We need a folding survey drone, a battery multirotor that carries a mapping camera or scanner over quarries and building sites. We make them to order, one customer at a time, about 60 a year, and each buyer brings a different camera. The cameras weigh up to 2 kg and hang on the usual pair of 10 mm tubes at 60 mm centres, with at least 250 mm free below the tubes. Buyers also want room on top to strap down small boxes of their own. Our customers already have chargers for 22.2 V packs, so stay with that voltage. I'd like 12 minutes in the air with the full 2 kg, and if one motor quits it has to come down under control, because the camera often costs more than the drone.

One person takes it to the site, so aim for 6.2 kg ready to fly with batteries in and camera off. Folded, it has to stand in the back of an estate car in a space 1.1 m long, 0.6 m wide and 0.6 m high. Setting it up must need no tools and leave no loose bits in the grass. For shipping it should come down to 250 mm high; it may spread to 1.3 m square for that. It flies on dry days only, but people are rough with it: allow for a 3 g landing with the full camera on, and a 50 N knock on a rotor or on the satellite antenna.

It sells in the upper middle of the market, so it should be solid and easy to repair, but not at any price. We're a small machining and assembly shop. We can't cut carbon fibre, neither sheet nor tube, and one person builds each machine from start to finish, so keep special fixtures few.

## Design

**What it must lift and survive**

At the brief's limits the machine takes off at 6.2 + 2 = 8.2 kg, or 80 N. For gusts and climbing I want about twice that in thrust, 160 N. A 3 g landing at the mass I expect to reach, 8.9 kg, puts 8.9 × 9.81 × 3 / 2 = 130 N on each of two legs, and 2 × 9.81 × 3 / 2 = 29.4 N on each camera rail.

**Eight rotors on four booms**

A flat quad is the simplest to fold, but losing a motor loses the machine. A flat hexacopter with 15 inch rotors gives 6 × 24 = 144 N, short of my aim, and has six booms to fold and lock. I put two rotors on each of four booms, one above and one below, turning opposite ways. The lower one works in disturbed air and I count it at three quarters, so a boom lifts 24 + 18 = 42 N and the machine 168 N. The price is eight motors and that lost quarter.

**Folding flat, not down**

A boom that hinges downward would hit the ground: it reaches 424 mm from its pivot, which stands 416 mm up. So the booms swing in their own plane, 45° from the diagonal to parallel, between two frame plates. The pivots sit 40 mm either side of the centreline, which leaves 14 mm between neighbouring motor mounts when folded. With the rotors 386 mm from the pivots, the folded blades end about 50 mm outside the frame's wings.

**Plates and booms without carbon**

The plates are 3 mm phenolic laminate, which we can drill and route. The booms are 15 × 25 mm 6061 tube with a 1.2 mm wall, sawn and milled. Lift bends a boom most where the lock's 8.1 mm hole weakens it, 60 mm from the pivot: 42 N × 326 mm = 13.7 N m on 373 mm³, or 37 MPa. Bonded sleeves keep bolts from crushing the tube.

Acetal pads 1.5 mm thick slide on the plates. The plates stand 28.4 mm apart, which leaves 0.4 mm for tolerances in tube and pads. Shoulder screws run in curved slots, whose ends stop the swing.

**A lock that can't be left half tight**

A clamp screw would be cheaper, but it can be forgotten or shake loose. Instead a sprung knob under each boom pushes its collar up into a seat in the bottom plate at either end of the fold. The spring holds it with 13 N and takes 23 N to pull clear. A 50 N knock at the rotor makes 19.3 N m, so the collar, 60 mm out, takes 320 N. I estimate 32 MPa on the seat's lips.

**Motors and folding propellers**

A bought 4114 outrunner at 320 rpm/V drives each propeller directly. It makes 0.030 N m per amp, so full throttle at 17 A takes 0.51 N m. That is over its 0.45 rated but under its 0.7 peak: good for bursts. Hover with the full camera draws about 6.4 A from the packs for each motor and takes 0.26 N m, as torque follows thrust.

Three blades fold on posts milled in one with a 7075 hub. Each blade pulls with an estimated 450 N. Acting 4.35 mm above the hub on a 6 mm post bored for its screw, that gives 98 MPa, even if the cap gave no support. An O-ring gives the hinge light friction. At 1,440 blades a year, moulding in glass-filled nylon pays for one mould per hand; milling each blade would swamp one builder.

**Packs and camera under the centre**

Packs on top would take the space for customers' boxes. Two 8 Ah packs lie side by side in a bent 5052 tray under the frame, with the camera rails below, so both loads stay on the rotors' centre. The tray's end walls flex lengthwise; a laminate spine between the packs stiffens it.

**Legs**

Each leg is a 25 × 1 mm tube splayed 15°, so its foot stands 97 mm outboard of its pivot. A hard landing turns it with 130 N × 97 mm = 12.6 N m. The lock pin, 20 mm from the pivot, takes 630 N, or 16 MPa in double shear. A milled rib joins both plates over each leg, so the laminate doesn't carry this alone. For shipping the legs swing up level.

**Power, leads and sensors**

Full throttle draws 8 × 17 = 136 A, so each pack's 90 A plug carries 68 A. One board spreads this to eight 40 A speed controllers, four on each finned heat sink under the bottom plate. Motor leads hang outside the booms' swing, then enter each boom through a grommet. The flight controller's deck stands on four gel mounts. With 110 g on 2.4 N/mm it bounces at 24 Hz, well under the rotors' 62 Hz or more. The satellite puck sits 208 mm behind the centre, away from the heavy currents.

**How each family is made**

Sixty machines a year suit programs, not dies. Laminate is routed and flat aluminium laser-cut. Posts and sleeves are turned from bar; ribs, brackets and hubs are milled. Small nylon pieces are sintered. Only blades and rubber skid caps get moulds. One adjustable jig on the mill holds booms, legs and skids: an end stop and two sliding pairs of jaws, flat for the booms and V-cut for round tube. A leg's two cross holes are drilled in one clamping, so that its tee and knuckle line up.

**Building and repairing it**

Posts, ribs, pins, leg brackets and heat sinks go on the bottom plate first. Booms with their motors drop over their pins, then the tray is bolted under and its spine bonded to the bottom plate. The top plate, with its board fitted, closes the frame; deck, legs and propellers follow. Guide screws get only 0.25 N m and lock screws 1 N m, since more could turn the bonded sleeves. A propeller comes off whole with three screws. Four speed controllers come out downward with their heat sink, whose screws are reached through the top plate.

**Check against the brief**

- Camera: 2 kg on 10 mm tubes at 60 mm centres, met; 290 mm free below the hangers, met.
- Customers' boxes: met, with ten strap slots on each wing.
- 22.2 V: met.
- Mass 6.2 kg: missed. In aluminium and phenolic I estimate 6.9 kg. Thrust is still 168 / 87 = 1.9 times the loaded weight. Would you accept 6.9 kg? Two 6 Ah packs would bring it to 6.4 kg, but leave barely 12 minutes.
- 12 minutes with 2 kg: to be tested. Current follows thrust to the power 1.5, so hover takes about 51 A; 80% of 16 Ah then lasts 15 minutes.
- One motor out: to be tested. The remaining rotor gives 24 N against an equal share of 22 N, which leaves little to steer with. But in holding the machine level, the flight controller shifts lift to the neighbouring booms: at 26 N each, they leave this one and its opposite 18 N. That takes 18 / 24 × 0.51 = 0.38 N m, under the rated 0.45. The test must show that the shift comes in time. It must still land at once, as that boom has no other rotor left.
- Folded size: met, about 950 × 480 × 500 mm over lead loops, puck and cover.
- Setting up without tools or loose pieces: met; the legs stay down in the car.
- Shipping: met, 210 mm high and 1.1 m across the legs. They swing only with the booms open, and their lock pins pull right out.
- 3 g landing: to be tested. Pins, leg tubes and camera rails hold by calculation in a level touchdown, at 16, 30 and 46 MPa against yields above 200 MPa; the laminate, the bonds and a landing on one end of a skid are still unproved.
- 50 N knock: the puck's bracket reaches 112 MPa, or 170 MPa with the knock on the puck's far rim, which 6061-T6 bears, as it yields at 240 MPa; the laminate under the bracket and a blow on an open blade still have to be worked out, and the puck's foam pad and the lock's seat are to be tested.
- 60 a year: suits these processes. Few special fixtures: missed in part, as several kinds of piece need a drilling jig; one adjustable jig serves all the tubes. The other jigs must give way to programmed drilling in a plain vice, unless you agree to them. Cost: not costed, and has to be before release.
- Easy repair: met for propellers, which unscrew, and for speed controllers as a set of four, glued to a heat sink that unscrews; missed for the tray, whose spine is bonded to the bottom plate and must be screwed there instead.
- Weather: the unsealed boards and motors suit dry days only, as you asked.

Two weak spots remain. A locked boom keeps about 0.2° of side play, the price of a collar that always springs home. And unplugging both packs is the only hard stop. That brings hands near turning blades, so a guarded switch on the transmitter must stop all eight motors without the flight controller, and hold them off until the pilot steps back. This need is missed. A bench test with the propellers off must show whether the input and output unit can cut its eight motor outputs on the receiver's signal alone, and keep them cut. If it can't, a separate cut-off has to be designed into the eight signal leads.

**Hands near blades, and a heavy frame**

The model that follows doesn't yet have the transmitter's stop. The stop, the tray's fixing, the sums and tests still open above, the costing and your answers on weight and jigs hold up its release.

design.py (build123d, millimetres) builds the pieces and their assembly, and ends with product, the parts list, where each made piece names the folder of its shop programs. Its other words: bodies: what moves as one, the first standing still; joins: how the copies of a body hold; joints: a tree, each at 0 in the pose drawn; stops: copies that meet at the end of a range; springs: their two ends; cables: drawn only; order: each copy with the way it comes from, and how far; show: about six seconds of the product at work; yearly: how many are made in a year; spec: the ratings, loads, sizes and flows of such a product; drives: what moves each axis; tools: tool points with their payload; balances: it walks, flies, swims or balances. Part 1 of 3:

FILE: design.py
"""Folding coaxial survey multirotor: four booms, eight rotors of three folding blades. It stands folded; its rear is -y."""
import math
from functools import cache

from build123d import *


# Screws and holes
PITCH = {2.5: 0.45, 3: 0.5, 4: 0.7, 5: 0.8}
CLEAR_M2_5, CLEAR_M3, CLEAR_M4 = 2.7, 3.2, 4.2
CUT_PLAY = 0.5  # in laser-cut holes
LEAD_IN, SHOULDER_PLAY = 0.3, 0.04

# Centre frame
TOP_Z, PLATE = 433, 2
FRAME_T = 3  # the two frame plates carry lift and landing; 2 would do in carbon
BOOM_W, BOOM_H, BOOM_ROOT, BOOM_END = 15, 25, 10, 424
SLIDE_T, SLIDE_PLAY = 1.5, 0.4  # the play covers the tube's 0.2 and each pad's 0.1 over size; the lock's spring holds the boom down on its lower pad
GAP = BOOM_H + 2 * SLIDE_T + SLIDE_PLAY
BOTTOM_Z = TOP_Z - 2 * FRAME_T - GAP
BOOM_Z = BOTTOM_Z + FRAME_T + SLIDE_T + BOOM_H / 2
NOSE_Y, SHOULDER, HORN, HORN_FLAT = 121, (30, 112), 112, 10
WING_X, WING_Y, WING_EAR, WING_TAB = 181.5, 40, 184, 185.5
LOW_WING_X, LOW_WING_ROOT_Y, LOW_WING_CORNER = 185, 44, 10  # its wider root backs the lock's seat
STRAP_SLOT, STRAP_SLOT_X, STRAP_SLOT_Y, STRAP_SLOT_PITCH, STRAP_SLOTS = (3.5, 28), 106, 20, 16.5, 5
WING_SCREWS, END_POST_Y = (60, 120, 180), 115  # the innermost screw lies under the deck
WINDOW, WINDOW_D = (41, 76), 24
LEAD_HOLE, LEAD_HOLE_D = (66, 27), 18
CORNER_HOLE, CORNER_HOLE_D = (67, 83.5), 13.5
SIGNAL_HOLE, SIGNAL_HOLE_D = (14, 75), 15
CENTRE_HOLE_D = 30
SPARE_D, SPARE_BOTH = 2.5, [(72, 95.5), (86, 95.5)]
SPARE_TOP = [(37, 95), (23, 95), (0, 66), (84, 35), (83.5, 20), (85.5, 10), (87.5, 0), (150, 0)]
POST_D, POST_THREAD = 6, 9
RIB_W, RIB_BLEND = 6, 5.2

# Boom and its fold
PIVOT, FOLD = 40, 45
PIN_D, PIN_PLAY, PIN_THREAD = 8, 0.05, 9  # the pin passes the boom's bending into the plates as a push and a pull of 520 N
GUIDES, GUIDE_SLOT = (30, 60), 3.3
# Shoulder screws: diameter and length of the shoulder, of the thread and of the head, and the key
GUIDE_SCREW = (3, 8, 2.5, 4, 5, 2, 2)  # it stops on its shoulder, so its head stays 0.2 or more off the plate
LOCK_SCREW = (6, 25, 5, 6, 10, 4.5, 3)
LEG_SCREW = (5, 20, 4, 8, 8, 4, 3)  # its shoulder ends inside the fork, so the lock nut draws the cheeks snug on the tongue
GUIDE_SEAT_D, GUIDE_SEAT_DEPTH, GUIDE_THREAD = 3.05, 2.9, 4.8
BOOM_WALL = 1.2
BOOM_PITCH, BOOM_HOLE_D = 30, 3
ROTOR_X = 386
WIRE_SLOT, WIRE_SLOT_X, TIE_X, TIE_W = (26, 12), 133, 102, 3.5
WRAP_X, WRAP_W, WRAP_T, WRAP_ROOM = 111.5, 14, 0.3, 4
GROMMET_WALL, GROMMET_LIP, BUSH_WALL, BUSH_L, BUSH_LIP = 1, 0.8, 0.8, 4, 1
SLEEVE_D, LOCK_SLEEVE_D, BOND_PLAY = 5, 8, 0.1
MOUNT_T, MOUNT_EAR, MOUNT_EAR_R, MOUNT_TAIL_R, MOUNT_WAIST = 4, 28, 5, 8, 16.5
MOUNT_BORE, MOUNT_VENT, MOUNT_VENT_Y, COUNTERSINK_D = 10, (12, 6), 16.5, 6.8

# Boom lock: a spring holds the knob's collar in a seat through the bottom plate at each end of the fold. Pulled down, the collar rides under the slot
# and drops into the other seat by itself. The seats are oblong along the boom, so the collar drops wherever the pivot pin sits in its screw holes.
# A knock of 50 N at the motor presses the seat's lips with 32 MPa
LOCK_SEAT_D, LOCK_SEAT_L, LOCK_SLOT, UNLOCKED = 12, 12.4, 6.4, 3.5
COLLAR_D, COLLAR_H, COLLAR_CONE, COLLAR_TIP_D = 11.9, 2.8, 1, 10.8
KNOB_D, KNOB_L, KNOB_GRIP_D, KNOB_GRIP_L, KNOB_FLOOR, KNOB_POCKET_D, KNOB_MOUTH_D = 14, 18, 18, 4, 3, 9.2, 10.3
SPRING_D, SPRING_WIRE, SPRING_COILS, SPRING_FREE, SPRING_L = 8.8, 0.9, 4, 15.5, 11  # 13 N seated, 23 N pulled
LOCK_SCREW_DEPTH = LOCK_SCREW[1] - SPRING_L - KNOB_FLOOR - FRAME_T - SLIDE_T
LOCK_THREAD = LOCK_SCREW[3] + 1.5 * PITCH[LOCK_SCREW[2]]

# Motor, size 4114, bought complete and balanced; heights from its foot
FOOT_PCD = 25  # standard motor foot, 4 x M3 on 25
BASE_FOOT_D, BASE_D, BASE_CONE, BASE_T, BASE_VENT_D, BASE_VENT_R = 31, 42, 6, 7, 5, 15.5
BASE_NECK_D, BASE_TUBE_D, BASE_H, SHAFT_D = 15, 13, 32, 4
OUTLET_W, OUTLET_H, OUTLET_Z, OUTLET_END = 9, 4, 2.5, 27  # the leads are potted in the base and leave it 7.5 under the can and 4 beyond its rim
STATOR_D, STATOR_Z, STATOR_H, STATOR_SLOTS, COIL_END = 40.6, 15, 14, 24, 2.5
AIR_GAP = 0.3
CAN_D, CAN_Z = 46.2, 12
BELL_Z, BELL_RIM, BELL_CONE = BASE_H + 0.5, 1, 3.5
BELL_BOSS_D, BELL_H, BELL_THREAD, BELL_VENTS, BELL_VENT_R, BELL_VENT_W, BELL_VENT_ARC = 21, 8.5, 6, 6, 15.5, 6.5, 22

# Propeller, 15 inch with a pitch of about 6.5 inch: 24 N and 17 A at 6200 rpm
HUB_PCD = 16  # three-screw propeller seat, 4 mm pilot and 3 x M2.5 on 16; the screws lie between the cap's arms, so a propeller comes off whole
HUB_Z = BELL_Z + BELL_H
HUB_R, HUB_T, HUB_END_D, HUB_ARM, HUB_CENTRE_D, HUB_BLEND = 24.5, 3.5, 11.5, 9, 21, 4
CAP_T, CAP_END_D, CAP_ARM, CAP_BLEND, CAP_BEVEL = 3, 11, 7.5, 6, 0.8
BLADE_PLAY, ROOT_T, ROOT_W, ROOT_L = 0.25, 4.5, 13, 25
BLADE_PIN_D = 6  # a post of the hub, with the cap screwed down on it; a blade's 450 N bend it with 100 MPa even without the cap
BLADE_WASHER, BLADE_WASHER_D = 0.5, 11
RING_CORD, RING_GAP = 2, 1.6  # an O-ring, squeezed a fifth, presses the root between two PTFE washers with about 70 N
BLADE_Z = HUB_Z + HUB_T + RING_GAP + BLADE_WASHER + ROOT_T / 2
CAP_Z = BLADE_Z + ROOT_T / 2 + BLADE_WASHER
TRAILING_T, CAMBER = 0.7, 0.7
# distance from the pivot, trailing edge, leading edge, pitch angle, thickness
BLADE_ROWS = [(9, -5.6, 5.6, 4, 2.4), (15, -7.5, 8.8, 12, 2.9), (21, -10.3, 11.3, 17.5, 3.2), (27, -14, 12.6, 20.5, 3.4), (33, -17.8, 13, 22, 3.4),
              (39, -19.5, 13, 22, 3.4), (45, -19.4, 12.7, 21.5, 3.3), (99, -13.6, 9.9, 13, 2.5), (165, -6.5, 6.5, 7, 1.5)]
BLADE_STEP = 6
BLADE_SWING = ((124, 114.5), (123.5, 118.5))  # upper and lower rotor: toward the leading and the trailing edge, until it meets the next arm

# Decks
DECK_POST, ISOLATOR_D, ISOLATOR_H, DECK_POST_R = 17, 8, 8, 45
ISOLATOR_END, ISOLATOR_WAIST = 1.5, 5.5  # gel mounts of 0.6 N/mm carry 110 g at 24 Hz, and at 14 Hz sideways; the rotors hover at 62 Hz or more
DECK_Z = TOP_Z + DECK_POST + ISOLATOR_H
DECK, DECK_D, DECK_SLOT_R, DECK_SLOT_W, DECK_SLOT_ARC = (142, 66), 100, 36, 6.5, 32
COVER_D, COVER_POST, COVER_POST_D, COVER_POST_XY, COVER_HOLE_R = 76, 36, 5, 23, 32
COVER_Z = DECK_Z + PLATE + COVER_POST
GPS_Y, GPS_D, GPS_H, GPS_CROWN_D = 208, 75, 13, 56
ARM_T, ARM_ROOT_Y, ARM_ROOT_W, ARM_NECK_W, ARM_PAD_D, ARM_SCREW = 3, 107.5, 43, 24, 40, (11.5, 112)  # 3 thick bears a knock of 50 N on the puck
ARM_HOLES = [(135, 15.5), (160, 13)]

# Electrics
BOARD, BOARD_T, BOARD_CORNER, BOARD_HOLE, BOARD_LIFT = (76, 71), 1.6, 4, (34, 18), 4
BOARD_Z = TOP_Z + BOARD_LIFT
XT30, XT30_NOSE, XT30_BODY = (11, 10.2, 5.2), (6, 8.8, 3.8), 4  # XT30U-M on the lead, XT30PW-F on the board
XT30_PINS, XT30_TABS = (5, 8, 1.9), (11, 3, 1)  # pitch, distance behind the board's edge, and hole
ESC_SOCKETS_X = (15, 29.5)
BATTERY_PADS = ((-7.5, -17.5), (3.5, -17.5), (-16.5, -17.5), (12.5, -17.5))  # plus and minus of the rear feed, then of the front feed
CLIP_BORE, CLIP_WALL, CLIP_W, CLIP_TURNS = 9.5, 1.2, 7, (-50, 165)
CLIP_EYE = (9.5, CLIP_BORE / 2 + CLIP_WALL)
GIMBAL_PADS, AUX_PADS, SENSE_SOCKET = ((34.5, -10), (34.5, -5)), ((-34.5, -10), (-34.5, -5)), (-33.5, 5)
MAIN_PAD_HOLE, PAD_HOLE = 4.4, 2.15  # for 10 and 16 AWG wire
ESC, ESCS_X, ESC_Y, ESC_WINDOW = (20, 38, 7), (11, 33), WINDOW[1], (88, 40)
# Four speed controllers lie on each heat sink, in a window of the bottom plate; its 200 cm2 shed their 9 W in hover with 30 K even in still air
SINK, SINK_BASE, SINK_LAND, SINK_CORNER, SINK_SCREW_X, FINS, FIN_T, FIN_GAP = (106, 44, 13), 2, 5, 3, 49, 15, 1.2, 5
PHASE_PLUG, PHASE_NOSE, PHASE_PITCH, PHASE_PLUG_X = (14, 5.5, 12), (6, 3.9, 10.4), 3.6, 90  # its contacts snap out of the housing to pass through the boom
FOAM = (30, 20, 1)
CONTROLLER, IO_UNIT, IO_Y, RECEIVER, RECEIVER_Y = (34, 36, 20), (57, 37, 15), 88.5, (46.5, 27, 14.5), 91.5
RECORDER, RECORDER_X = (16, 33, 8), -59
BUS_PLUG, SERVO_PLUG, SENSE_PLUG, PLUG_DEPTH, PLUG_GRIP = (14, 11, 5), (14, 2.6, 8), (14, 2.6, 10.2), 4, 0.03
OUTPUTS, OUTPUT_PITCH = 9, 3  # each output has a socket of its own, a little over 2.54 from the next
BUS_PLUG_BODY, BUS_PLUG_TAIL, SEAM = 9, 4.5, 0.4
XT90, XT60, AERIAL, AERIAL_RISE = (30, 21, 10), (16, 15.5, 8), (55, 10, 4), 42
PAYLOAD_PLUG = (20, 9.6, 5.4)

# Rails and battery
RAIL_D, RAIL_WALL, RAIL_X, RAIL_L = 10, 1, 30, 300  # gimbal rail standard, 10 mm tubes at 60 centres
HANGER_T, HANGER_X, HANGER_UP, HANGER_DOWN, HANGER_BRIDGE, HANGER_SLIT, HANGER_SCREW_X, HANGER_Y = 6, 43, 15, 8, 7, 2, 38.5, 59
# The packs lie on the tray, between its end walls and against its spine; the payload hangs under them, so both are on the rotors' centre
TRAY, TRAY_T, TRAY_BEND, TRAY_H, TRAY_CORNER, TRAY_WINDOW = (152, 130), 2, 2, 86, 8, (74, 32)
TRAY_WALL_X, TRAY_WALL_W, TRAY_WALL_WINDOW, TRAY_FLANGE_X, TRAY_FLANGE_CORNER, TRAY_SCREW = 85, 52, (44, 24), 103, 3, (97, 19)
SPINE_L, SPINE_T, SPINE_WINDOW_D, SPINE_TAB, SPINE_TAB_X, SPINE_SLOT = 76, 3, 54, 14, 31, (17, 3.2)
PACK, PACK_GAP, STRAP_X, STRAP_W, STRAP_T = (165, 50, 60), 4, 58, 20, 1.5
PACK_PAD = (14, 46, 2)  # rubber, under each pack and on the walls at its ends
TRAY_Z, PACK_Y = BOTTOM_Z - TRAY_H, (PACK[1] + PACK_GAP) / 2
RAIL_Z = TRAY_Z - HANGER_UP

# Landing gear
LEG_PIVOT, SPLAY = (160, 377), 15
LEG_FOLD = 90 - SPLAY
LEG_D, SKID_D, TUBE_WALL, SKID_L = 25, 16, 1, 460
FOOT_D, FOOT_L, FOOT_END, FOOT_RIBS, FOOT_GROOVE, FOOT_GRIP = 28, 32, 4, 4, 1.2, 0.8
LEG_L = (LEG_PIVOT[1] - FOOT_D / 2) / math.cos(math.radians(SPLAY))
LEG_PIN_D, LOCK_PIN_L, LOCK_R, TONGUE_T, TONGUE_R, TONGUE_CORNER, STOP_R, STOP_W = 5, 27, 20, 8, 26.5, 2.6, 35, 5
FLANGE_X, FLANGE_W, FLANGE_T, FLANGE_SCREWS = (-34, 14), 30, 5, [(-28, 10.5), (-28, -10.5), (8, 10.5), (8, -10.5)]
FORK_TOP, FORK_DEPTH, FORK_CORNER, FORK_FLATS, FORK_PLAY, KNUCKLE_L, SPIGOT_L, SPIGOT_BORE, SPIGOT_BOLT = 8, 30, 3.2, 22, 0.1, 36, 30, 18, 16
TEE_SLEEVE_W, TEE_SLEEVE_L, TEE_CORNER, TEE_COLLAR_D, TEE_RIM_D, TEE_FLATS, TEE_H = 22, 34, 8, 31, 32, 30, 34
TEE_BLANK_D, TEE_WAIST, TEE_SHOULDER, TEE_BLEND = 40, 5, 13, 7.5
TEE_LEG_BORE, TEE_SKID_BORE, PRINT_PLAY = LEG_D + 0.2, SKID_D + 0.25, 0.3  # leg and skid are bonded in, as is the knuckle's spigot in the leg
LEG_TUBE, TEE_BOLT = 328, 14
TEE_FLOOR = LEG_L - KNUCKLE_L - LEG_TUBE
TEE_BOLT_Z = TEE_FLOOR + TEE_BOLT

# The folded pose. For each boom (x side, y side): upper and lower rotor, as the hub's angle and the three blades' directions.
POSE = {(1, -1): ((192, (182, 190, 177)), (181, (179, 184, 181))),
        (1, 1): ((166, (180, 180.5, 168.5)), (173, (168, 170.5, 170.5))),
        (-1, 1): ((12.5, (10, 10.5, -0.5)), (0, (-2, 2, -1))),
        (-1, -1): ((-11, (12, 4.5, -8)), (-9, (-1.5, -7, -12)))}

ON = (Align.CENTER, Align.CENTER, Align.MIN)
UNDER = (Align.CENTER, Align.CENTER, Align.MAX)
FROM = (Align.MIN, Align.CENTER, Align.CENTER)


def polar(r, angle, centre=(0, 0)):
    return centre[0] + r * math.cos(math.radians(angle)), centre[1] + r * math.sin(math.radians(angle))


def quartered(*points):
    """The points with their mirror images in x and y."""
    return sorted({(sx * x, sy * y) for x, y in points for sx in (1, -1) for sy in (1, -1)})


def turned(profile):
    """The half section of a round piece, from (radius, height) corners."""
    with BuildSketch(Plane.XZ) as section:
        Polygon(*profile, align=None)
    return section.sketch


def tapped_hole(d, depth):
    """Cutter for a blind thread below z = 0, with its drilled run-out."""
    core, drilled = (d - PITCH[d]) / 2, depth + 3 * PITCH[d]
    return revolve(turned([(0, 0), (d / 2, 0), (d / 2, -depth), (core, -depth), (core, -drilled), (0, -drilled)]), Axis.Z, mode=Mode.PRIVATE)


# ---------------------------------------------------------------- centre frame

def frame_outline(wing, slot_widths):
    """Outline of a frame plate: nose, four horns, and the wing's corners from its root outward. Both plates have the fold slots and these holes."""
    root = wing[0]
    with BuildSketch() as outline:
        with BuildLine():
            nose = TangentArc((0, NOSE_Y), SHOULDER, tangent=(1, 0))
            bay = TangentArc(SHOULDER, (HORN - HORN_FLAT, HORN), tangent=nose % 1)
            tip = Line(bay @ 1, (HORN, HORN - HORN_FLAT))
            flank = ThreePointArc(tip @ 1, (104.7, 78), (105, root[1] + 15))
            TangentArc(root, flank @ 1, tangent=(-1, 0))
            Polyline(*wing, (0, 0), (0, NOSE_Y))
        make_face()
        for radius, width in zip(GUIDES, slot_widths):
            with BuildLine(mode=Mode.PRIVATE) as path:
                CenterArc((PIVOT, PIVOT), radius, 0, FOLD)
            SlotArc(path.edges()[0], width, mode=Mode.SUBTRACT)
        for place, d in ((LEAD_HOLE, LEAD_HOLE_D), (CORNER_HOLE, CORNER_HOLE_D), ((PIVOT, PIVOT), CLEAR_M4), *((p, SPARE_D) for p in SPARE_BOTH)):
            with Locations(place):
                Circle(d / 2, mode=Mode.SUBTRACT)
        mirror(about=Plane.YZ)
        mirror(about=Plane.XZ)
        Circle(CENTRE_HOLE_D / 2, mode=Mode.SUBTRACT)
        with Locations(*FRAME_SCREWS):
            Circle(CLEAR_M3 / 2, mode=Mode.SUBTRACT)
    return outline.sketch


END_POSTS = quartered((0, END_POST_Y))
FRAME_SCREWS = END_POSTS + quartered(*((x, 0) for x in WING_SCREWS))
DECK_POSTS = quartered((DECK_POST_R, 0), (0, DECK_POST_R))
LOCK_SEATS = [Location((x, y), math.copysign(angle, x * y)) for angle in (0, FOLD) for x, y in quartered(polar(GUIDES[1], angle, (PIVOT, PIVOT)))]
ARM_BOLTS = [(side * ARM_SCREW[0], -ARM_SCREW[1]) for side in (1, -1)]


def make_top_plate():
    outline = frame_outline([(119, WING_Y), (WING_EAR, WING_Y), (WING_EAR, 37), (WING_X, 33), (WING_X, 8), (WING_TAB, 4), (WING_TAB, 0)], (GUIDE_SLOT, GUIDE_SLOT))
    window = lead_window()
    with BuildPart() as plate:
        extrude(outline, FRAME_T)
        with BuildSketch():
            with Locations(*quartered(*((STRAP_SLOT_X + k * STRAP_SLOT_PITCH, STRAP_SLOT_Y) for k in range(STRAP_SLOTS)))):
                RectangleRounded(*STRAP_SLOT, 1.3)
            for x, y in quartered(WINDOW):
                with Locations(Location((x, y), 0 if x > 0 else 180)):
                    add(window)
        extrude(amount=FRAME_T, mode=Mode.SUBTRACT)
        for places, d in ((quartered(SIGNAL_HOLE), SIGNAL_HOLE_D), (quartered(*SPARE_TOP), SPARE_D), (DECK_POSTS + ARM_BOLTS + quartered(BOARD_HOLE), CLEAR_M3)):
            with Locations(*places):
                Hole(d / 2)
    return plate.part


def lead_window():
    """The D-shaped opening for the speed controllers' leads."""
    r = WINDOW_D / 2
    with BuildSketch(mode=Mode.PRIVATE) as window:
        with BuildLine():
            FilletPolyline((0, r), (-r, r), (-r, -r), (0, -r), radius=2)
            ThreePointArc((0, -r), (r, 0), (0, r))
        make_face()
    return window.sketch


def make_bottom_plate():
    outline = frame_outline([(119, LOW_WING_ROOT_Y), (LOW_WING_X - LOW_WING_CORNER, WING_Y), (LOW_WING_X, WING_Y - LOW_WING_CORNER), (LOW_WING_X, 0)], (GUIDE_SLOT, LOCK_SLOT))
    with BuildPart() as plate:
        extrude(outline, FRAME_T)
        with BuildSketch():
            with Locations(*quartered((0, ESC_Y))):
                RectangleRounded(*ESC_WINDOW, 2)
            with Locations(*quartered((SPINE_TAB_X, 0))):
                RectangleRounded(*SPINE_SLOT, 1.3)
            with Locations(*LOCK_SEATS):
                SlotOverall(LOCK_SEAT_L, LOCK_SEAT_D)
        extrude(amount=FRAME_T, mode=Mode.SUBTRACT)
        with Locations(*quartered(TRAY_SCREW, (SINK_SCREW_X, ESC_Y), *((LEG_PIVOT[0] + x, y) for x, y in FLANGE_SCREWS))):
            Hole(CLEAR_M3 / 2)
    return plate.part


FIN_PITCH = FIN_T + FIN_GAP
FINS_W = FINS * FIN_PITCH - FIN_GAP


def make_heat_sink():
    """z = 0 lies against the bottom plate and carries the speed controllers; the fins run fore and aft."""
    with BuildPart() as sink:
        with BuildSketch():
            RectangleRounded(*SINK[:2], SINK_CORNER)
        extrude(amount=-SINK[2])
        with Locations((0, 0, -SINK_BASE)), GridLocations(FIN_PITCH, 0, FINS - 1, 1):
            Box(FIN_GAP, SINK[1], SINK[2], align=UNDER, mode=Mode.SUBTRACT)
        with Locations(*((side * SINK[0] / 2, 0, -SINK_LAND) for side in (1, -1))):
            Box(SINK[0] - FINS_W, SINK[1], SINK[2], align=UNDER, mode=Mode.SUBTRACT)
        with Locations(*quartered((SINK_SCREW_X, 0))):
            Hole(3 / 2)
    return sink.part


def make_deck():
    with BuildPart() as deck:
        with BuildSketch() as outline:
            Rectangle(*DECK)
            Circle(DECK_D / 2)
            fillet(outline.vertices().filter_by(lambda v: abs(abs(v.Y) - DECK[1] / 2) < 0.01), 3)
            for angle in range(0, 360, 90):
                with BuildLine(mode=Mode.PRIVATE) as path:
                    CenterArc((0, 0), DECK_SLOT_R, angle - DECK_SLOT_ARC / 2, DECK_SLOT_ARC)
                SlotArc(path.edges()[0], DECK_SLOT_W, mode=Mode.SUBTRACT)
        extrude(amount=PLATE)
        with Locations(*DECK_POSTS, *quartered((COVER_POST_XY, COVER_POST_XY))):
            Hole(CLEAR_M3 / 2)
    return deck.part


def make_cover():
    with BuildPart() as cover:
        Cylinder(COVER_D / 2, PLATE, align=ON)
        with Locations(*quartered((COVER_POST_XY, COVER_POST_XY))):
            Hole(CLEAR_M3 / 2)
        with Locations(*quartered((0, COVER_HOLE_R))):
            Hole(SPARE_D / 2)
    return cover.part


def post(d, length, thread, depth):
    """A round spacer, tapped at both ends; a short one is tapped right through."""
    hole = tapped_hole(thread, depth) if 2 * depth < length else None
    with BuildPart() as spacer:
        Cylinder(d / 2, length, align=ON)
        chamfer(spacer.edges().filter_by(GeomType.CIRCLE), LEAD_IN)
        if hole:
            with Locations(Pos(0, 0, length), Rot(180, 0, 0)):
                add(hole, mode=Mode.SUBTRACT)
        else:
            Hole(thread / 2)
    return spacer.part


def make_frame_post():
    return post(POST_D, GAP, 3, POST_THREAD)


def make_deck_post():
    return post(POST_D, DECK_POST, 3, POST_THREAD)


def make_cover_post():
    return post(COVER_POST_D, COVER_POST, 3, POST_THREAD)


def make_pivot_pin():
    return post(PIN_D - PIN_PLAY, GAP, 4, PIN_THREAD)


RIB_SCREWS = [(x - LEG_PIVOT[0], 0) for x in WING_SCREWS]


def rib_outline():
    """A web along the wing's row of screws, with a cross arm for each pair of the leg bracket's."""
    with BuildSketch(mode=Mode.PRIVATE) as outline:
        with Locations(((RIB_SCREWS[0][0] + RIB_SCREWS[-1][0]) / 2, 0)):
            SlotCenterToCenter(WING_SCREWS[-1] - WING_SCREWS[0], RIB_W)
        for x, y in FLANGE_SCREWS[::2]:
            with Locations((x, 0)):
                SlotCenterToCenter(2 * y, RIB_W, rotation=90)
        fillet(outline.vertices().filter_by(lambda v: abs(abs(v.Y) - RIB_W / 2) < 0.01 and any(abs(abs(v.X - x) - RIB_W / 2) < 0.01 for x, _ in FLANGE_SCREWS)), RIB_BLEND)
    return outline.sketch


def make_wing_rib():
    """Joins both plates into one beam over the leg; its origin is above the leg's pivot."""
    outline, hole = rib_outline(), tapped_hole(3, POST_THREAD)
    with BuildPart() as rib:
        extrude(outline, GAP)
        with Locations(*(Pos(x, y, GAP) for x, y in RIB_SCREWS), *(Pos(x, y) * Rot(180, 0, 0) for x, y in RIB_SCREWS + FLANGE_SCREWS)):
            add(hole, mode=Mode.SUBTRACT)
    return rib.part


def make_gps_bracket():
    with BuildPart() as bracket:
        with BuildSketch() as outline:
            neck_y = -GPS_Y + ARM_PAD_D / 4
            Polygon((ARM_ROOT_W / 2, -ARM_ROOT_Y), (-ARM_ROOT_W / 2, -ARM_ROOT_Y), (-ARM_NECK_W / 2, neck_y), (ARM_NECK_W / 2, neck_y), align=None)
            with Locations((0, -GPS_Y)):
                Circle(ARM_PAD_D / 2)
            fillet(outline.vertices().filter_by(lambda v: abs(v.X) > 1 and v.Y > neck_y), 2)
        extrude(amount=ARM_T)
        for y, d in ARM_HOLES:
            with Locations((0, -y)):
                Hole(d / 2)
        with Locations(*ARM_BOLTS, (0, -END_POST_Y)):
            Hole((3 + CUT_PLAY) / 2)
    return bracket.part


def make_aerial_foot():
    length, width, thick = 14, AERIAL[1] + 4, AERIAL[2] + 4
    with BuildPart() as foot:
        with BuildSketch(Plane.XZ):
            seat = polar(length, AERIAL_RISE, (0, 1))
            Polygon((0, 0), (seat[0], 0), seat, polar(thick, AERIAL_RISE + 90, seat), polar(thick, AERIAL_RISE + 90, (0, 1)), (polar(thick, AERIAL_RISE + 90)[0], 0), align=None)
        extrude(amount=width / 2, both=True)
        with Locations(AERIAL_SEAT):
            Box(AERIAL[0], AERIAL[1] + PRINT_PLAY, AERIAL[2] + PRINT_PLAY, align=FROM, mode=Mode.SUBTRACT)
        with Locations(AERIAL_SEAT.position):
            Cylinder(1, 10, rotation=(0, 90, 0), mode=Mode.SUBTRACT)  # for the aerial's lead
    return foot.part


AERIAL_SEAT = Pos(0, 0, 1) * Rot(0, -AERIAL_RISE, 0) * Pos(2, 0, AERIAL[2] / 2 + 2)


def make_foam_pad():
    with BuildPart() as pad:
        with BuildSketch():
            RectangleRounded(*FOAM[:2], 2)
        extrude(amount=FOAM[2])
    return pad.part


ESC_SOCKETS = {(x, y): Pos(x, y) * Rot(0, 0, math.copysign(90, y)) for x, y in quartered(*((x, BOARD[1] / 2) for x in ESC_SOCKETS_X))}


def make_power_board():
    with BuildPart() as board:
        with BuildSketch():
            RectangleRounded(*BOARD, BOARD_CORNER)
        extrude(amount=BOARD_T)
        for places, d in ((quartered(BOARD_HOLE), CLEAR_M3), (BATTERY_PADS, MAIN_PAD_HOLE), ([*GIMBAL_PADS, *AUX_PADS], PAD_HOLE)):
            with Locations(*places):
                Hole(d / 2)
        for pitch, behind, d in (XT30_PINS, XT30_TABS):
            with Locations(*ESC_SOCKETS.values()), Locations((-behind, pitch / 2), (-behind, -pitch / 2)):
                Hole(d / 2)
    return board.part


# ---------------------------------------------------------------- boom

MOUNT_BOLTS = (ROTOR_X - BOOM_PITCH, ROTOR_X + BOOM_PITCH)
SLEEVES = (GUIDES[0], *MOUNT_BOLTS)
BOOM_HOLES = [x for x in range(BOOM_PITCH, MOUNT_BOLTS[0], BOOM_PITCH) if x not in GUIDES]


def make_boom():
    """Along x from the pivot. Turned over, it serves for the other hand."""
    with BuildPart() as boom:
        with BuildSketch(Plane.YZ.offset(-BOOM_ROOT)):
            Rectangle(BOOM_W, BOOM_H)
            Rectangle(BOOM_W - 2 * BOOM_WALL, BOOM_H - 2 * BOOM_WALL, mode=Mode.SUBTRACT)
        extrude(amount=BOOM_ROOT + BOOM_END)
        for places, d in (([0], PIN_D), (SLEEVES, SLEEVE_D + BOND_PLAY), (GUIDES[1:], LOCK_SLEEVE_D + BOND_PLAY), (BOOM_HOLES, BOOM_HOLE_D)):
            with Locations(*((x, 0) for x in places)):
                Hole(d / 2)
        with BuildSketch(Plane.XZ):
            with Locations((WIRE_SLOT_X, 0)):
                SlotOverall(*WIRE_SLOT)
        extrude(amount=BOOM_W, mode=Mode.SUBTRACT)
    return boom.part


def make_sleeve():
    """Keeps a bolt from crushing the boom; bonded in."""
    with BuildPart() as sleeve:
        Cylinder(SLEEVE_D / 2, BOOM_H, align=ON)
        chamfer(sleeve.edges().filter_by(GeomType.CIRCLE), LEAD_IN)
        Hole(CLEAR_M3 / 2)
    return sleeve.part


def make_guide_sleeve():
    """Bonded in the boom; each end has a seat and a thread for a guide screw."""
    hole = tapped_hole(GUIDE_SCREW[2], GUIDE_THREAD)
    with BuildPart() as sleeve:
        Cylinder(SLEEVE_D / 2, BOOM_H, align=ON)
        chamfer(sleeve.edges().filter_by(GeomType.CIRCLE), LEAD_IN)
        with Locations(Pos(0, 0, BOOM_H), Rot(180, 0, 0)):
            Cylinder(GUIDE_SEAT_D / 2, GUIDE_SEAT_DEPTH, align=UNDER, mode=Mode.SUBTRACT)
            with Locations((0, 0, -GUIDE_SEAT_DEPTH)):
                add(hole, mode=Mode.SUBTRACT)
    return sleeve.part


def make_lock_sleeve():
    """Bonded in the boom; the lock screw's shoulder is sunk in its foot, a guide screw's in its top."""
    hole = tapped_hole(LOCK_SCREW[2], LOCK_THREAD)
    with BuildPart() as sleeve:
        Cylinder(LOCK_SLEEVE_D / 2, BOOM_H, align=ON)
        Cylinder(LOCK_SCREW[0] / 2, LOCK_SCREW_DEPTH, align=ON, mode=Mode.SUBTRACT)
        chamfer(sleeve.edges().filter_by(GeomType.CIRCLE).filter_by(lambda e: not 0.1 < e.center().Z < BOOM_H - 0.1), LEAD_IN)
        with Locations(Pos(0, 0, LOCK_SCREW_DEPTH) * Rot(180, 0, 0)):
            add(hole, mode=Mode.SUBTRACT)
        with Locations((0, 0, BOOM_H)):
            CounterBoreHole(GUIDE_SCREW[2] / 2, GUIDE_SEAT_D / 2, GUIDE_SEAT_DEPTH)
    return sleeve.part


KNOB_OUTSIDE = [(COLLAR_TIP_D / 2, COLLAR_H), (COLLAR_D / 2, COLLAR_H - COLLAR_CONE), (COLLAR_D / 2, 0), (KNOB_D / 2, 0), (KNOB_D / 2, KNOB_GRIP_L + 1 - KNOB_L),
                (KNOB_GRIP_D / 2, KNOB_GRIP_L - KNOB_L), (KNOB_GRIP_D / 2, 1 - KNOB_L), (KNOB_GRIP_D / 2 - 1, -KNOB_L)]
KNOB_LEDGE = KNOB_FLOOR + SPRING_L - UNLOCKED


def make_lock_knob():
    """z = 0 bears under the bottom plate. Pulled, it stops with its ledge on the lock screw's head."""
    section = turned([(0, COLLAR_H), *KNOB_OUTSIDE, (0, -KNOB_L)])
    with BuildPart() as knob:
        revolve(section, Axis.Z)
        Hole(LOCK_SCREW[0] / 2)
        for d, z in ((KNOB_POCKET_D, KNOB_FLOOR), (KNOB_MOUTH_D, KNOB_LEDGE)):
            with Locations((0, 0, -z)):
                Cylinder(d / 2, KNOB_L, align=UNDER, mode=Mode.SUBTRACT)
    return knob.part


def make_lock_spring():
    return ring(SPRING_D, SPRING_D - 2 * SPRING_WIRE, SPRING_L)


def make_end_bush():
    """Keeps the motor leads off the tube's sawn end; x = 0 is that end."""
    plug_size = [size - 2 * BOOM_WALL - PRINT_PLAY for size in (BOOM_W, BOOM_H)]
    with BuildPart() as bush:
        Box(BUSH_LIP, BOOM_W, BOOM_H, align=FROM)
        with BuildSketch(Plane.YZ):
            RectangleRounded(*plug_size, 1)
        extrude(amount=-BUSH_L)
        with BuildSketch(Plane.YZ):
            RectangleRounded(*(size - 2 * BUSH_WALL for size in plug_size), 1)
        extrude(amount=BUSH_L, both=True, mode=Mode.SUBTRACT)
        fillet(bush.faces().sort_by(Axis.X)[-1].inner_wires()[0].edges(), 0.8)
    return bush.part


def make_slide_pad():
    with BuildPart() as pad:
        with BuildSketch():
            with Locations((GUIDES[1] / 2, 0)):
                SlotCenterToCenter(GUIDES[1] + 4, BOOM_W)
        extrude(amount=SLIDE_T)
        Hole((PIN_D + CUT_PLAY) / 2)
        for x, shoulder in zip(GUIDES, (GUIDE_SCREW[0], LOCK_SCREW[0])):
            with Locations((x, 0)):
                Hole((shoulder + CUT_PLAY) / 2)
    return pad.part


FOOT_HOLES = [polar(FOOT_PCD / 2, angle) for angle in range(45, 360, 90)]


def make_motor_mount():
    """Lies on the boom with z = 0; the motor stands on its other face."""
    with BuildPart() as mount:
        with BuildSketch():
            with BuildLine():
                tail = CenterArc((BOOM_PITCH, 0), MOUNT_TAIL_R, 0, 80)
                ear = CenterArc((0, MOUNT_EAR), MOUNT_EAR_R, 25, 65)
                ThreePointArc(tail @ 1, (MOUNT_WAIST, MOUNT_WAIST), ear @ 0)
                Polyline(ear @ 1, (0, 0), tail @ 0)
            make_face()
            mirror(about=Plane.YZ)
            mirror(about=Plane.XZ)
            with Locations(*quartered((0, MOUNT_VENT_Y))):
                SlotOverall(*MOUNT_VENT, mode=Mode.SUBTRACT)
        extrude(amount=MOUNT_T)
        Hole(MOUNT_BORE / 2)
        with Locations(*quartered((BOOM_PITCH, 0), (0, MOUNT_EAR))):
            Hole(CLEAR_M3 / 2)
        with Locations(*(Pos(x, y) * Rot(180, 0, 0) for x, y in FOOT_HOLES)):
            CounterSinkHole(CLEAR_M3 / 2, COUNTERSINK_D / 2, counter_sink_angle=90)
    return mount.part


# ---------------------------------------------------------------- motor: base and stator stand still, bell and flux ring turn

HUB_HOLES = [polar(HUB_PCD / 2, angle) for angle in (60, 180, 300)]


def make_motor_base():
    """The leads leave toward +y."""
    section = turned([(0, 0), (BASE_FOOT_D / 2, 0), (BASE_D / 2, BASE_CONE), (BASE_D / 2, BASE_T), (BASE_NECK_D / 2, BASE_T), (BASE_NECK_D / 2, STATOR_Z),
                      (BASE_TUBE_D / 2, STATOR_Z), (BASE_TUBE_D / 2, BASE_H), (0, BASE_H)])
    with BuildPart() as base:
        revolve(section, Axis.Z)
        with BuildSketch(Plane.XZ.offset(-OUTLET_END)):
            with Locations((0, OUTLET_Z)):
                SlotOverall(OUTLET_W, OUTLET_H)
        extrude(amount=OUTLET_END - BASE_FOOT_D / 2)
        Hole(SHAFT_D / 2)
        with Locations(*FOOT_HOLES):
            Hole(3 / 2)
        with PolarLocations(BASE_VENT_R, 3, 180, 270):
            Hole(BASE_VENT_D / 2)
    return base.part


def make_bell():
    """With its shaft, whose top is the propeller's pilot; z = 0 is the bell's underside."""
    r, top = (SHAFT_D - SHOULDER_PLAY) / 2, BELL_H + HUB_T - 0.5
    section = turned([(0, -BELL_Z), (r, -BELL_Z), (r, 0), (CAN_D / 2, 0), (CAN_D / 2, BELL_RIM), (BELL_BOSS_D / 2, BELL_CONE), (BELL_BOSS_D / 2, BELL_H),
                      (r, BELL_H), (r, top - LEAD_IN), (r - LEAD_IN, top), (0, top)])
    with BuildPart() as bell:
        revolve(section, Axis.Z)
        with BuildSketch():
            for k in range(BELL_VENTS):
                with BuildLine(mode=Mode.PRIVATE) as path:
                    CenterArc((0, 0), BELL_VENT_R, (k + 0.5) * 360 / BELL_VENTS - BELL_VENT_ARC / 2, BELL_VENT_ARC)
                SlotArc(path.edges()[0], BELL_VENT_W)
        extrude(amount=BELL_H, mode=Mode.SUBTRACT)
        with Locations(*((x, y, BELL_H) for x, y in HUB_HOLES)):
            Hole(2.5 / 2, BELL_THREAD)
    return bell.part


def ring(outside, bore, height):
    with BuildPart() as tube:
        Cylinder(outside / 2, height, align=ON)
        Hole(bore / 2)
    return tube.part


def make_flux_ring():
    """The can, with its magnets."""
    return ring(CAN_D, STATOR_D + 2 * AIR_GAP, BELL_Z - CAN_Z)


def make_stator():
    """Laminated star with a coil on each tooth."""
    with BuildPart() as stator:
        with BuildSketch():
            Circle(STATOR_D / 2)
            Circle(BASE_TUBE_D / 2, mode=Mode.SUBTRACT)
            with PolarLocations(STATOR_D / 2, STATOR_SLOTS, 180 / STATOR_SLOTS):
                Rectangle(STATOR_D / 2 - 4, 0.6, mode=Mode.SUBTRACT)
        extrude(amount=STATOR_H)
        with BuildSketch(Plane.XY.offset(-COIL_END)):
            with PolarLocations(15.8, STATOR_SLOTS):
                Rectangle(6.4, 2.6)
        extrude(amount=STATOR_H + 2 * COIL_END)
    return stator.part


# ---------------------------------------------------------------- propeller

BLADE_PIVOTS = [polar(HUB_R, angle) for angle in (0, 120, 240)]


def spider(arm, end_d, centre_d, blend):
    """Three arms with round ends."""
    with BuildSketch(mode=Mode.PRIVATE) as outline:
        with PolarLocations(HUB_R / 2, 3):
            Rectangle(HUB_R, arm)
        with Locations(*BLADE_PIVOTS):
            Circle(end_d / 2)
        if centre_d:
            Circle(centre_d / 2)
        fillet(outline.vertices().filter_by(lambda v: math.hypot(v.X, v.Y) < HUB_R and (abs(v.Y) > 0.01 or not centre_d)), blend)
    return outline.sketch


def make_hub():
    outline = spider(HUB_ARM, HUB_END_D, HUB_CENTRE_D, HUB_BLEND)
    with BuildPart() as hub:
        extrude(outline, HUB_T)
        with Locations(*BLADE_PIVOTS):
            Cylinder(BLADE_PIN_D / 2, CAP_Z - HUB_Z, align=ON)
        chamfer(hub.edges().group_by(Axis.Z)[-1], LEAD_IN)
        Hole(SHAFT_D / 2)
        with Locations(*HUB_HOLES):
            Hole(CLEAR_M2_5 / 2)
        with Locations(*BLADE_PIVOTS):
            Hole(3 / 2)
    return hub.part


def make_hub_cap():
    outline = spider(CAP_ARM, CAP_END_D, 0, CAP_BLEND)
    with BuildPart() as cap:
        extrude(outline, CAP_T)
        chamfer(cap.edges().group_by(Axis.Z)[-1], CAP_BEVEL)
        with Locations(*BLADE_PIVOTS):
            Hole(CLEAR_M3 / 2)
    return cap.part


def aerofoil(trailing, leading, pitch, thick, hand):
    """Points of one blade section, from the trailing edge over the back, round the nose and home along the face."""
    def point(u, share):
        y = leading + (trailing - leading) * u
        swell = 2.6 * math.sqrt(u) * (1 - u)
        edge = math.copysign(TRAILING_T / 2, share) * math.sqrt(u)
        return hand * y, y * math.tan(math.radians(pitch)) + share * (thick - 0.6 * TRAILING_T) * swell + edge
    stations = [(k / 6) ** 2 for k in range(6, 0, -1)]
    return [*(point(u, CAMBER) for u in stations), point(0, 1), *(point(u, CAMBER - 1) for u in stations[::-1])]


def blade_stations():
    """The blade's rows at even steps."""
    rows = [BLADE_ROWS[0]]
    for a, b in zip(BLADE_ROWS, BLADE_ROWS[1:]):
        count = (b[0] - a[0]) // BLADE_STEP
        rows += [tuple(u + (v - u) * k / count for u, v in zip(a, b)) for k in range(1, count + 1)]
    return rows


def blade_section(x, *row):
    points = [Vector(x, y, z) for y, z in aerofoil(*row)]
    return Wire([Edge.make_spline(points, parameters=list(range(len(points)))), Edge.make_line(points[-1], points[0])])


def blade(hand):
    """Along x from its pivot, lifting toward +z; hand 1 turns anticlockwise from above."""
    with BuildPart() as one:
        add(Solid.make_loft([blade_section(*row, hand) for row in blade_stations()]))
        with BuildSketch():
            with Locations(((ROOT_L - ROOT_W / 2) / 2, 0)):
                SlotOverall(ROOT_L + ROOT_W / 2, ROOT_W)
        extrude(amount=ROOT_T / 2, both=True)
        Hole((BLADE_PIN_D + BLADE_PLAY) / 2)
    return one.part


def make_blade_ccw():
    return blade(1)


def make_blade_cw():
    return blade(-1)


# ---------------------------------------------------------------- landing gear

LOCK_HOLES = [polar(LOCK_R, SPLAY - 90), polar(LOCK_R, 0)]
FLANGE_Z = BOTTOM_Z - LEG_PIVOT[1] - FLANGE_T


def tongue_outline():
    """In x and z about the leg's pivot: a sector between two stops, which the knuckle meets when down and when folded."""
    def beside_leg(across, along):
        return polar(across, SPLAY + 180, polar(along, SPLAY - 90))
    r = LEG_D / 2
    start = math.sqrt(TONGUE_R ** 2 - r ** 2)
    with BuildSketch(mode=Mode.PRIVATE) as outline:
        with BuildLine():
            Polyline((start, r), (STOP_R, r), (STOP_R, FLANGE_Z), (FLANGE_X[1], FLANGE_Z), *((x, FLANGE_Z + FLANGE_T) for x in FLANGE_X[::-1]), (FLANGE_X[0], FLANGE_Z),
                     beside_leg(r + STOP_W, STOP_R), beside_leg(r, STOP_R), beside_leg(r, start))
            ThreePointArc(beside_leg(r, start), polar(TONGUE_R, -45), (start, r))
        make_face()
        fillet(outline.vertices().filter_by(lambda v: abs(math.hypot(v.X, v.Y) - TONGUE_R) < 0.01 or math.dist((v.X, v.Y), (FLANGE_X[1], FLANGE_Z)) < 0.01), TONGUE_CORNER)
    return outline.sketch


def make_leg_bracket():
    """About the leg's pivot, with +x outboard."""
    tongue = Plane.XZ * tongue_outline()
    with BuildPart() as bracket:
        extrude(tongue, TONGUE_T / 2, both=True)
        with Locations((FLANGE_X[0], 0, FLANGE_Z)):
            Box(FLANGE_X[1] - FLANGE_X[0], FLANGE_W, FLANGE_T, align=(Align.MIN, Align.CENTER, Align.MIN))
        with Locations(Plane.XZ), Locations((0, 0), *LOCK_HOLES):
            Hole(LEG_PIN_D / 2)
        with Locations(*FLANGE_SCREWS):
            Hole(CLEAR_M3 / 2)
    return bracket.part


SPIGOT_R, KNUCKLE_END = LEG_D / 2 - TUBE_WALL - 0.1, KNUCKLE_L + SPIGOT_L


def fork_gaps():
    """In y and z: the slot for the tongue, and the flats for the bolt's head and nut."""
    width = TONGUE_T + FORK_PLAY
    with BuildSketch(mode=Mode.PRIVATE) as gaps:
        with Locations(*((y, -FORK_DEPTH) for y in (0, (FORK_FLATS + width) / 2, -(FORK_FLATS + width) / 2))):
            RectangleRounded(width, FORK_DEPTH + FORK_TOP + 8, FORK_CORNER, align=(Align.CENTER, Align.MIN))
    return gaps.sketch


def make_knuckle():
    """About the leg's pivot; the leg runs down -z."""
    r = LEG_D / 2
    section = turned([(0, FORK_TOP), (r - 1, FORK_TOP), (r, FORK_TOP - 1), (r, -KNUCKLE_L), (SPIGOT_R, -KNUCKLE_L), (SPIGOT_R, 1 - KNUCKLE_END), (SPIGOT_R - 1, -KNUCKLE_END),
                      (SPIGOT_BORE / 2, -KNUCKLE_END), (SPIGOT_BORE / 2, -KNUCKLE_L - 2), (0, -KNUCKLE_L - 2)])
    gaps = Plane.YZ * fork_gaps()
    with BuildPart() as knuckle:
        revolve(section, Axis.Z)
        extrude(gaps, LEG_D, both=True, mode=Mode.SUBTRACT)
        with Locations(Plane.XZ), Locations((0, 0), (0, -LOCK_R)):
            Hole(LEG_PIN_D / 2)
        with Locations(Plane.YZ), Locations((0, -KNUCKLE_L - SPIGOT_BOLT)):
            Hole(CLEAR_M3 / 2)
    return knuckle.part


LEG_BOLTS = (TEE_BOLT, LEG_TUBE - SPIGOT_BOLT)  # cross bolts, which hold each joint while its bond sets and back it up


def tube(d, wall, length, cross_holes=()):
    with BuildPart() as cut_length:
        Cylinder(d / 2, length, align=ON)
        Hole(d / 2 - wall)
        for z in cross_holes:
            with Locations(Plane.YZ), Locations((0, z)):
                Hole(CLEAR_M3 / 2)
    return cut_length.part


def make_leg():
    return tube(LEG_D, TUBE_WALL, LEG_TUBE, LEG_BOLTS)


def make_skid():
    return tube(SKID_D, TUBE_WALL, SKID_L, [SKID_L / 2])


def make_rail():
    """Its ends are broken inside and out, as the payload's mounts are pushed over them."""
    with BuildPart() as rail:
        Cylinder(RAIL_D / 2, RAIL_L, align=ON)
        Hole(RAIL_D / 2 - RAIL_WALL)
        chamfer(rail.edges().filter_by(GeomType.CIRCLE), LEAD_IN)
    return rail.part


TEE_OUTSIDE = [(TEE_RIM_D / 2 - 0.5, TEE_H), (TEE_RIM_D / 2, TEE_H - 0.5), (TEE_RIM_D / 2, TEE_H - 3), (TEE_COLLAR_D / 2, TEE_H - 5), (TEE_COLLAR_D / 2, TEE_SHOULDER), (TEE_BLANK_D / 2, TEE_WAIST)]


def tee_outline():
    """In x and z: the sleeve round the skid, widening to the flats for the leg's cross bolt."""
    low, high = TEE_SLEEVE_W / 2, TEE_FLATS / 2
    with BuildSketch(mode=Mode.PRIVATE) as outline:
        half = [(low, -low), (low, TEE_WAIST), (high, TEE_SHOULDER), (high, TEE_H + 1)]
        Polygon(*half, *((-x, z) for x, z in half[::-1]), align=None)
        fillet(outline.vertices().group_by(Axis.Y)[1], TEE_BLEND)
        fillet(outline.vertices().group_by(Axis.Y)[0], TEE_CORNER)
    return outline.sketch


def make_tee():
    """About the skid's middle, with the leg up +z."""
    section, outline = turned([(0, TEE_H), *TEE_OUTSIDE, (TEE_BLANK_D / 2, -TEE_SLEEVE_W), (0, -TEE_SLEEVE_W)]), Plane.XZ * tee_outline()
    with BuildPart() as tee:
        revolve(section, Axis.Z)
        extrude(outline, TEE_SLEEVE_L / 2, both=True, mode=Mode.INTERSECT)
        with Locations((0, 0, TEE_H)):
            CounterSinkHole(TEE_LEG_BORE / 2, TEE_LEG_BORE / 2 + 0.5, TEE_H - TEE_FLOOR, 90)
        with Locations(Pos(0, TEE_SLEEVE_L / 2) * Rot(-90, 0, 0)):
            CounterSinkHole(TEE_SKID_BORE / 2, TEE_SKID_BORE / 2 + 0.5, TEE_SLEEVE_L, 90)
        with Locations(Plane.YZ), Locations((0, 0), (0, TEE_BOLT_Z)):
            Hole(CLEAR_M3 / 2)
    return tee.part


def make_skid_cap():
    """Ribbed rubber, stretched over the skid; z = 0 is its mouth."""
    r, rib, bore = FOOT_D / 2, (FOOT_L - 2) / FOOT_RIBS, (SKID_D - FOOT_GRIP) / 2
    with BuildPart() as cap:
        with BuildSketch(Plane.XZ):
            with BuildLine():
                for k in range(FOOT_RIBS):
                    ThreePointArc((r - FOOT_GROOVE, k * rib), (r, (k + 0.5) * rib), (r - FOOT_GROOVE, (k + 1) * rib))
                Polyline((r - FOOT_GROOVE, FOOT_RIBS * rib), (r - 4, FOOT_L), (0, FOOT_L), (0, FOOT_L - FOOT_END), (bore, FOOT_L - FOOT_END), (bore, 1), (bore + 1, 0), (r - FOOT_GROOVE, 0))
            make_face()
        revolve(axis=Axis.Z)
    return cap.part


# ---------------------------------------------------------------- rails and tray

def hanger_outline():
    inner = RAIL_X - HANGER_DOWN
    with BuildSketch(mode=Mode.PRIVATE) as outline:
        Polygon((HANGER_X, HANGER_UP), (-HANGER_X, HANGER_UP), (-HANGER_X, -HANGER_DOWN), (-inner, -HANGER_DOWN), (-inner, HANGER_UP - HANGER_BRIDGE),
                (inner, HANGER_UP - HANGER_BRIDGE), (inner, -HANGER_DOWN), (HANGER_X, -HANGER_DOWN), align=None)
        fillet(outline.vertices().filter_by(lambda v: abs(v.X) < RAIL_X), 5)
    return outline.sketch

def make_hanger():
    """Clamps both rails; the screws that fix it to a plate draw its slits shut."""
    outline = Plane.XZ * hanger_outline()
    with BuildPart() as hanger:
        extrude(outline, HANGER_T / 2, both=True)
        with Locations(Plane.XZ), Locations(*quartered((RAIL_X, 0))):
            Hole(RAIL_D / 2)
        with Locations(*quartered((HANGER_X, 0))):
            Box(2 * (HANGER_X - RAIL_X), HANGER_T, HANGER_SLIT, mode=Mode.SUBTRACT)
        with Locations(*quartered((HANGER_SCREW_X, 0))):
            Hole(3 / 2)
            Cylinder(CLEAR_M3 / 2, HANGER_UP, align=ON, mode=Mode.SUBTRACT)
    return hanger.part


def tray_floor():
    with BuildSketch(mode=Mode.PRIVATE) as floor:
        RectangleRounded(*TRAY, TRAY_CORNER)
        Rectangle(2 * (TRAY_WALL_X - TRAY_BEND), TRAY_WALL_W)
        fillet(floor.vertices().filter_by(lambda v: abs(abs(v.X) - TRAY[0] / 2) < 0.01 and abs(abs(v.Y) - TRAY_WALL_W / 2) < 0.01), TRAY_BEND)
        with Locations(*quartered((STRAP_X, 0), (STRAP_X, PACK[1] + PACK_GAP))):
            RectangleRounded(STRAP_W + 3, PACK_GAP, 1.3, mode=Mode.SUBTRACT)
        with Locations(*quartered((0, PACK_Y))):
            RectangleRounded(*TRAY_WINDOW, TRAY_CORNER, mode=Mode.SUBTRACT)
        with Locations(*quartered((SPINE_TAB_X, 0))):
            RectangleRounded(*SPINE_SLOT, 1.3, mode=Mode.SUBTRACT)
        with Locations(*quartered((HANGER_SCREW_X, HANGER_Y))):
            Circle((3 + CUT_PLAY) / 2, mode=Mode.SUBTRACT)
    return floor.sketch


def make_tray():
    """A floor with two end walls, whose flanges lie under the bottom plate; z = 0 is the floor's underside."""
    floor, inside, outside = tray_floor(), TRAY_WALL_X, TRAY_WALL_X + TRAY_T
    with BuildPart() as tray:
        with BuildSketch(Plane.XZ) as wall:
            Polygon((0, 0), (outside, 0), (outside, TRAY_H - TRAY_T), (TRAY_FLANGE_X, TRAY_H - TRAY_T), (TRAY_FLANGE_X, TRAY_H), (inside, TRAY_H), (inside, TRAY_T), (0, TRAY_T), align=None)
            for corners, radius in ((((inside, TRAY_T), (outside, TRAY_H - TRAY_T)), TRAY_BEND), (((outside, 0), (inside, TRAY_H)), TRAY_BEND + TRAY_T)):
                fillet(wall.vertices().filter_by(lambda v: any(math.dist((v.X, v.Y), corner) < 0.01 for corner in corners)), radius)
            split(bisect_by=Plane.YZ.offset(inside - TRAY_BEND))
        extrude(amount=TRAY_WALL_W / 2, both=True)
        fillet(tray.edges().filter_by(Axis.Z).group_by(Axis.X)[-1], TRAY_FLANGE_CORNER)
        with BuildSketch(Plane.YZ.offset(inside)):
            with Locations((0, TRAY_H / 2)):
                RectangleRounded(*TRAY_WALL_WINDOW, TRAY_CORNER, rotation=90)
        extrude(amount=TRAY_T, mode=Mode.SUBTRACT)
        with Locations(*((TRAY_SCREW[0], side * TRAY_SCREW[1]) for side in (1, -1))):
            Hole((3 + CUT_PLAY) / 2)
        mirror(about=Plane.YZ)
        extrude(floor, TRAY_T)
    return tray.part


def make_pack_pad():
    with BuildPart() as pad:
        with BuildSketch():
            RectangleRounded(*PACK_PAD[:2], 2)
        extrude(amount=PACK_PAD[2])
    return pad.part


SPINE_H = TRAY_H - TRAY_T


def make_tray_spine():
    """Stands between the packs, bonded in the tray's floor and the bottom plate, and keeps the tray from swaying. It lies flat here, with its foot at y = 0."""
    with BuildPart() as spine:
        with BuildSketch():
            Rectangle(SPINE_L, SPINE_H, align=(Align.CENTER, Align.MIN))
            with Locations(*((side * SPINE_TAB_X, -TRAY_T) for side in (1, -1))):
                Rectangle(SPINE_TAB, TRAY_T + SPINE_H + FRAME_T, align=(Align.CENTER, Align.MIN))
            with Locations(*((0, y) for y in (0, SPINE_H))):
                RectangleRounded(2 * SPINE_TAB_X - SPINE_TAB, 4 * SPINE_T, SPINE_T, mode=Mode.SUBTRACT)
            with Locations((0, SPINE_H / 2)):
                Circle(SPINE_WINDOW_D / 2, mode=Mode.SUBTRACT)
        extrude(amount=SPINE_T)
    return spine.part


# ---------------------------------------------------------------- bought units

def case(size, corner, edge, sockets=()):
    """A cased unit standing on z = 0; sockets are (place, plug size)."""
    with BuildPart() as unit:
        with BuildSketch():
            RectangleRounded(*size[:2], corner)
        extrude(amount=size[2])
        chamfer(unit.edges().group_by(Axis.Z)[-1], edge)
        with BuildSketch(Plane.XY.offset(size[2] / 8)):
            Rectangle(*size[:2])
            RectangleRounded(size[0] - 2 * SEAM, size[1] - 2 * SEAM, corner, mode=Mode.SUBTRACT)
        extrude(amount=-SEAM, mode=Mode.SUBTRACT)
        for place, (length, width, thick) in sockets:
            with Locations(place):
                Box(length, width - PLUG_GRIP, thick - PLUG_GRIP, align=FROM, mode=Mode.SUBTRACT)
    return unit.part


def socket(x, y, z, angle):
    """Where a plug sits whose socket opens at x, y, z toward the angle."""
    return Pos(x, y, z) * Rot(0, 0, angle) * Pos(-PLUG_DEPTH, 0, 0)


CONTROLLER_SOCKET = socket(-7, -CONTROLLER[1] / 2, 6, -90)
IO_BUS = [socket(-IO_UNIT[0] / 2, y, 8, 180) for y in (4, -8.5)]
IO_SERVO, IO_SENSE = (socket(-IO_UNIT[0] / 2, y, 8, 180) for y in (11.5, 14.8))
IO_OUTPUTS = [socket(IO_UNIT[0] / 2, OUTPUT_PITCH * (k - OUTPUTS // 2), 8, 0) for k in range(OUTPUTS)]
RECORDER_SOCKETS = [socket(0, way * RECORDER[1] / 2, RECORDER[2] / 2, way * 90) for way in (1, -1)]
RECEIVER_SOCKET = socket(-RECEIVER[0] / 2, -4, 7.5, 180)


def make_controller():
    return case(CONTROLLER, 4, 1.5, [(CONTROLLER_SOCKET, BUS_PLUG)])


def make_io_unit():
    with BuildPart() as unit:
        with BuildSketch() as outline:
            Rectangle(*IO_UNIT[:2])
            chamfer(outline.vertices(), 2)
        extrude(amount=IO_UNIT[2])
        chamfer(unit.edges().group_by(Axis.Z)[-1], 1.2)
        for places, (length, width, thick) in ((IO_BUS, BUS_PLUG), ([IO_SERVO, *IO_OUTPUTS], SERVO_PLUG), ([IO_SENSE], SENSE_PLUG)):
            with Locations(*places):
                Box(length, width - PLUG_GRIP, thick - PLUG_GRIP, align=FROM, mode=Mode.SUBTRACT)
    return unit.part


def make_recorder():
    return case(RECORDER, 2, 0.8, [(place, BUS_PLUG) for place in RECORDER_SOCKETS])


def make_receiver():
    return case(RECEIVER, 1.5, 0.8, [(RECEIVER_SOCKET, SERVO_PLUG)])


def make_esc():
    """Its underside is a bare aluminium heat plate; its leads leave the top."""
    with BuildPart() as esc:
        Box(*ESC, align=ON)
        fillet(esc.edges().filter_by(Axis.Y).group_by(Axis.Z)[-1], 2)
    return esc.part


def make_gps():
    r = GPS_D / 2
    with BuildPart() as puck:
        with BuildSketch(Plane.XZ):
            with BuildLine():
                Polyline((GPS_CROWN_D / 2, GPS_H + 1.5), (0, GPS_H + 1.5), (0, 0), (r - 3, 0), (r, 3), (r, GPS_H - 4))
                rim = TangentArc((r, GPS_H - 4), (r - 3, GPS_H), tangent=(0, 1))
                Line(rim @ 1, (GPS_CROWN_D / 2, GPS_H + 1.5))
            make_face()
        revolve(axis=Axis.Z)
        with Locations((3, r + 2, 5)):
            Cone(3.8, 2.5, 12, rotation=(-90, 0, 0))
    return puck.part


def plug(size, edge=0):
    with BuildPart() as housing:
        Box(*size, align=FROM)
        if edge:
            chamfer(housing.edges().group_by(Axis.X)[-1], edge)
    return housing.part


def make_bus_plug():
    """With a tapered tail round its lead."""
    with BuildPart() as housing:
        Box(BUS_PLUG_BODY, *BUS_PLUG[1:], align=FROM)
        with BuildSketch(Plane.YZ.offset(BUS_PLUG_BODY)):
            Rectangle(BUS_PLUG[1] - 2, BUS_PLUG[2])
        with BuildSketch(Plane.YZ.offset(BUS_PLUG[0])):
            Rectangle(BUS_PLUG_TAIL, BUS_PLUG[2] - 1)
        loft()
    return housing.part


def keyed(size, grip=0):
    """The section of a connector's nose, which two bevelled corners key."""
    with BuildSketch(mode=Mode.PRIVATE) as section:
        Rectangle(size[1] - grip, size[2] - grip)
        chamfer(section.vertices().group_by(Axis.X if size[1] > size[2] else Axis.Y)[-1], 1)
    return section.sketch


def shroud(size, nose):
    """The half of a connector that goes over the other's nose; x = 0 is its mouth."""
    mouth = keyed(nose, PLUG_GRIP)
    with BuildPart() as housing:
        Box(*size, align=FROM)
        fillet(housing.edges().filter_by(Axis.X), 0.8)
        with BuildSketch(Plane.YZ):
            add(mouth)
        extrude(amount=nose[0], mode=Mode.SUBTRACT)
    return housing.part


def make_phase_socket():
    """Its nose points along x from the origin."""
    nose = keyed(PHASE_NOSE)
    with BuildPart() as housing:
        Box(*PHASE_PLUG, align=(Align.MAX, Align.CENTER, Align.CENTER))
        fillet(housing.edges().filter_by(Axis.X), 0.8)
        with BuildSketch(Plane.YZ):
            add(nose)
        extrude(amount=PHASE_NOSE[0])
    return housing.part
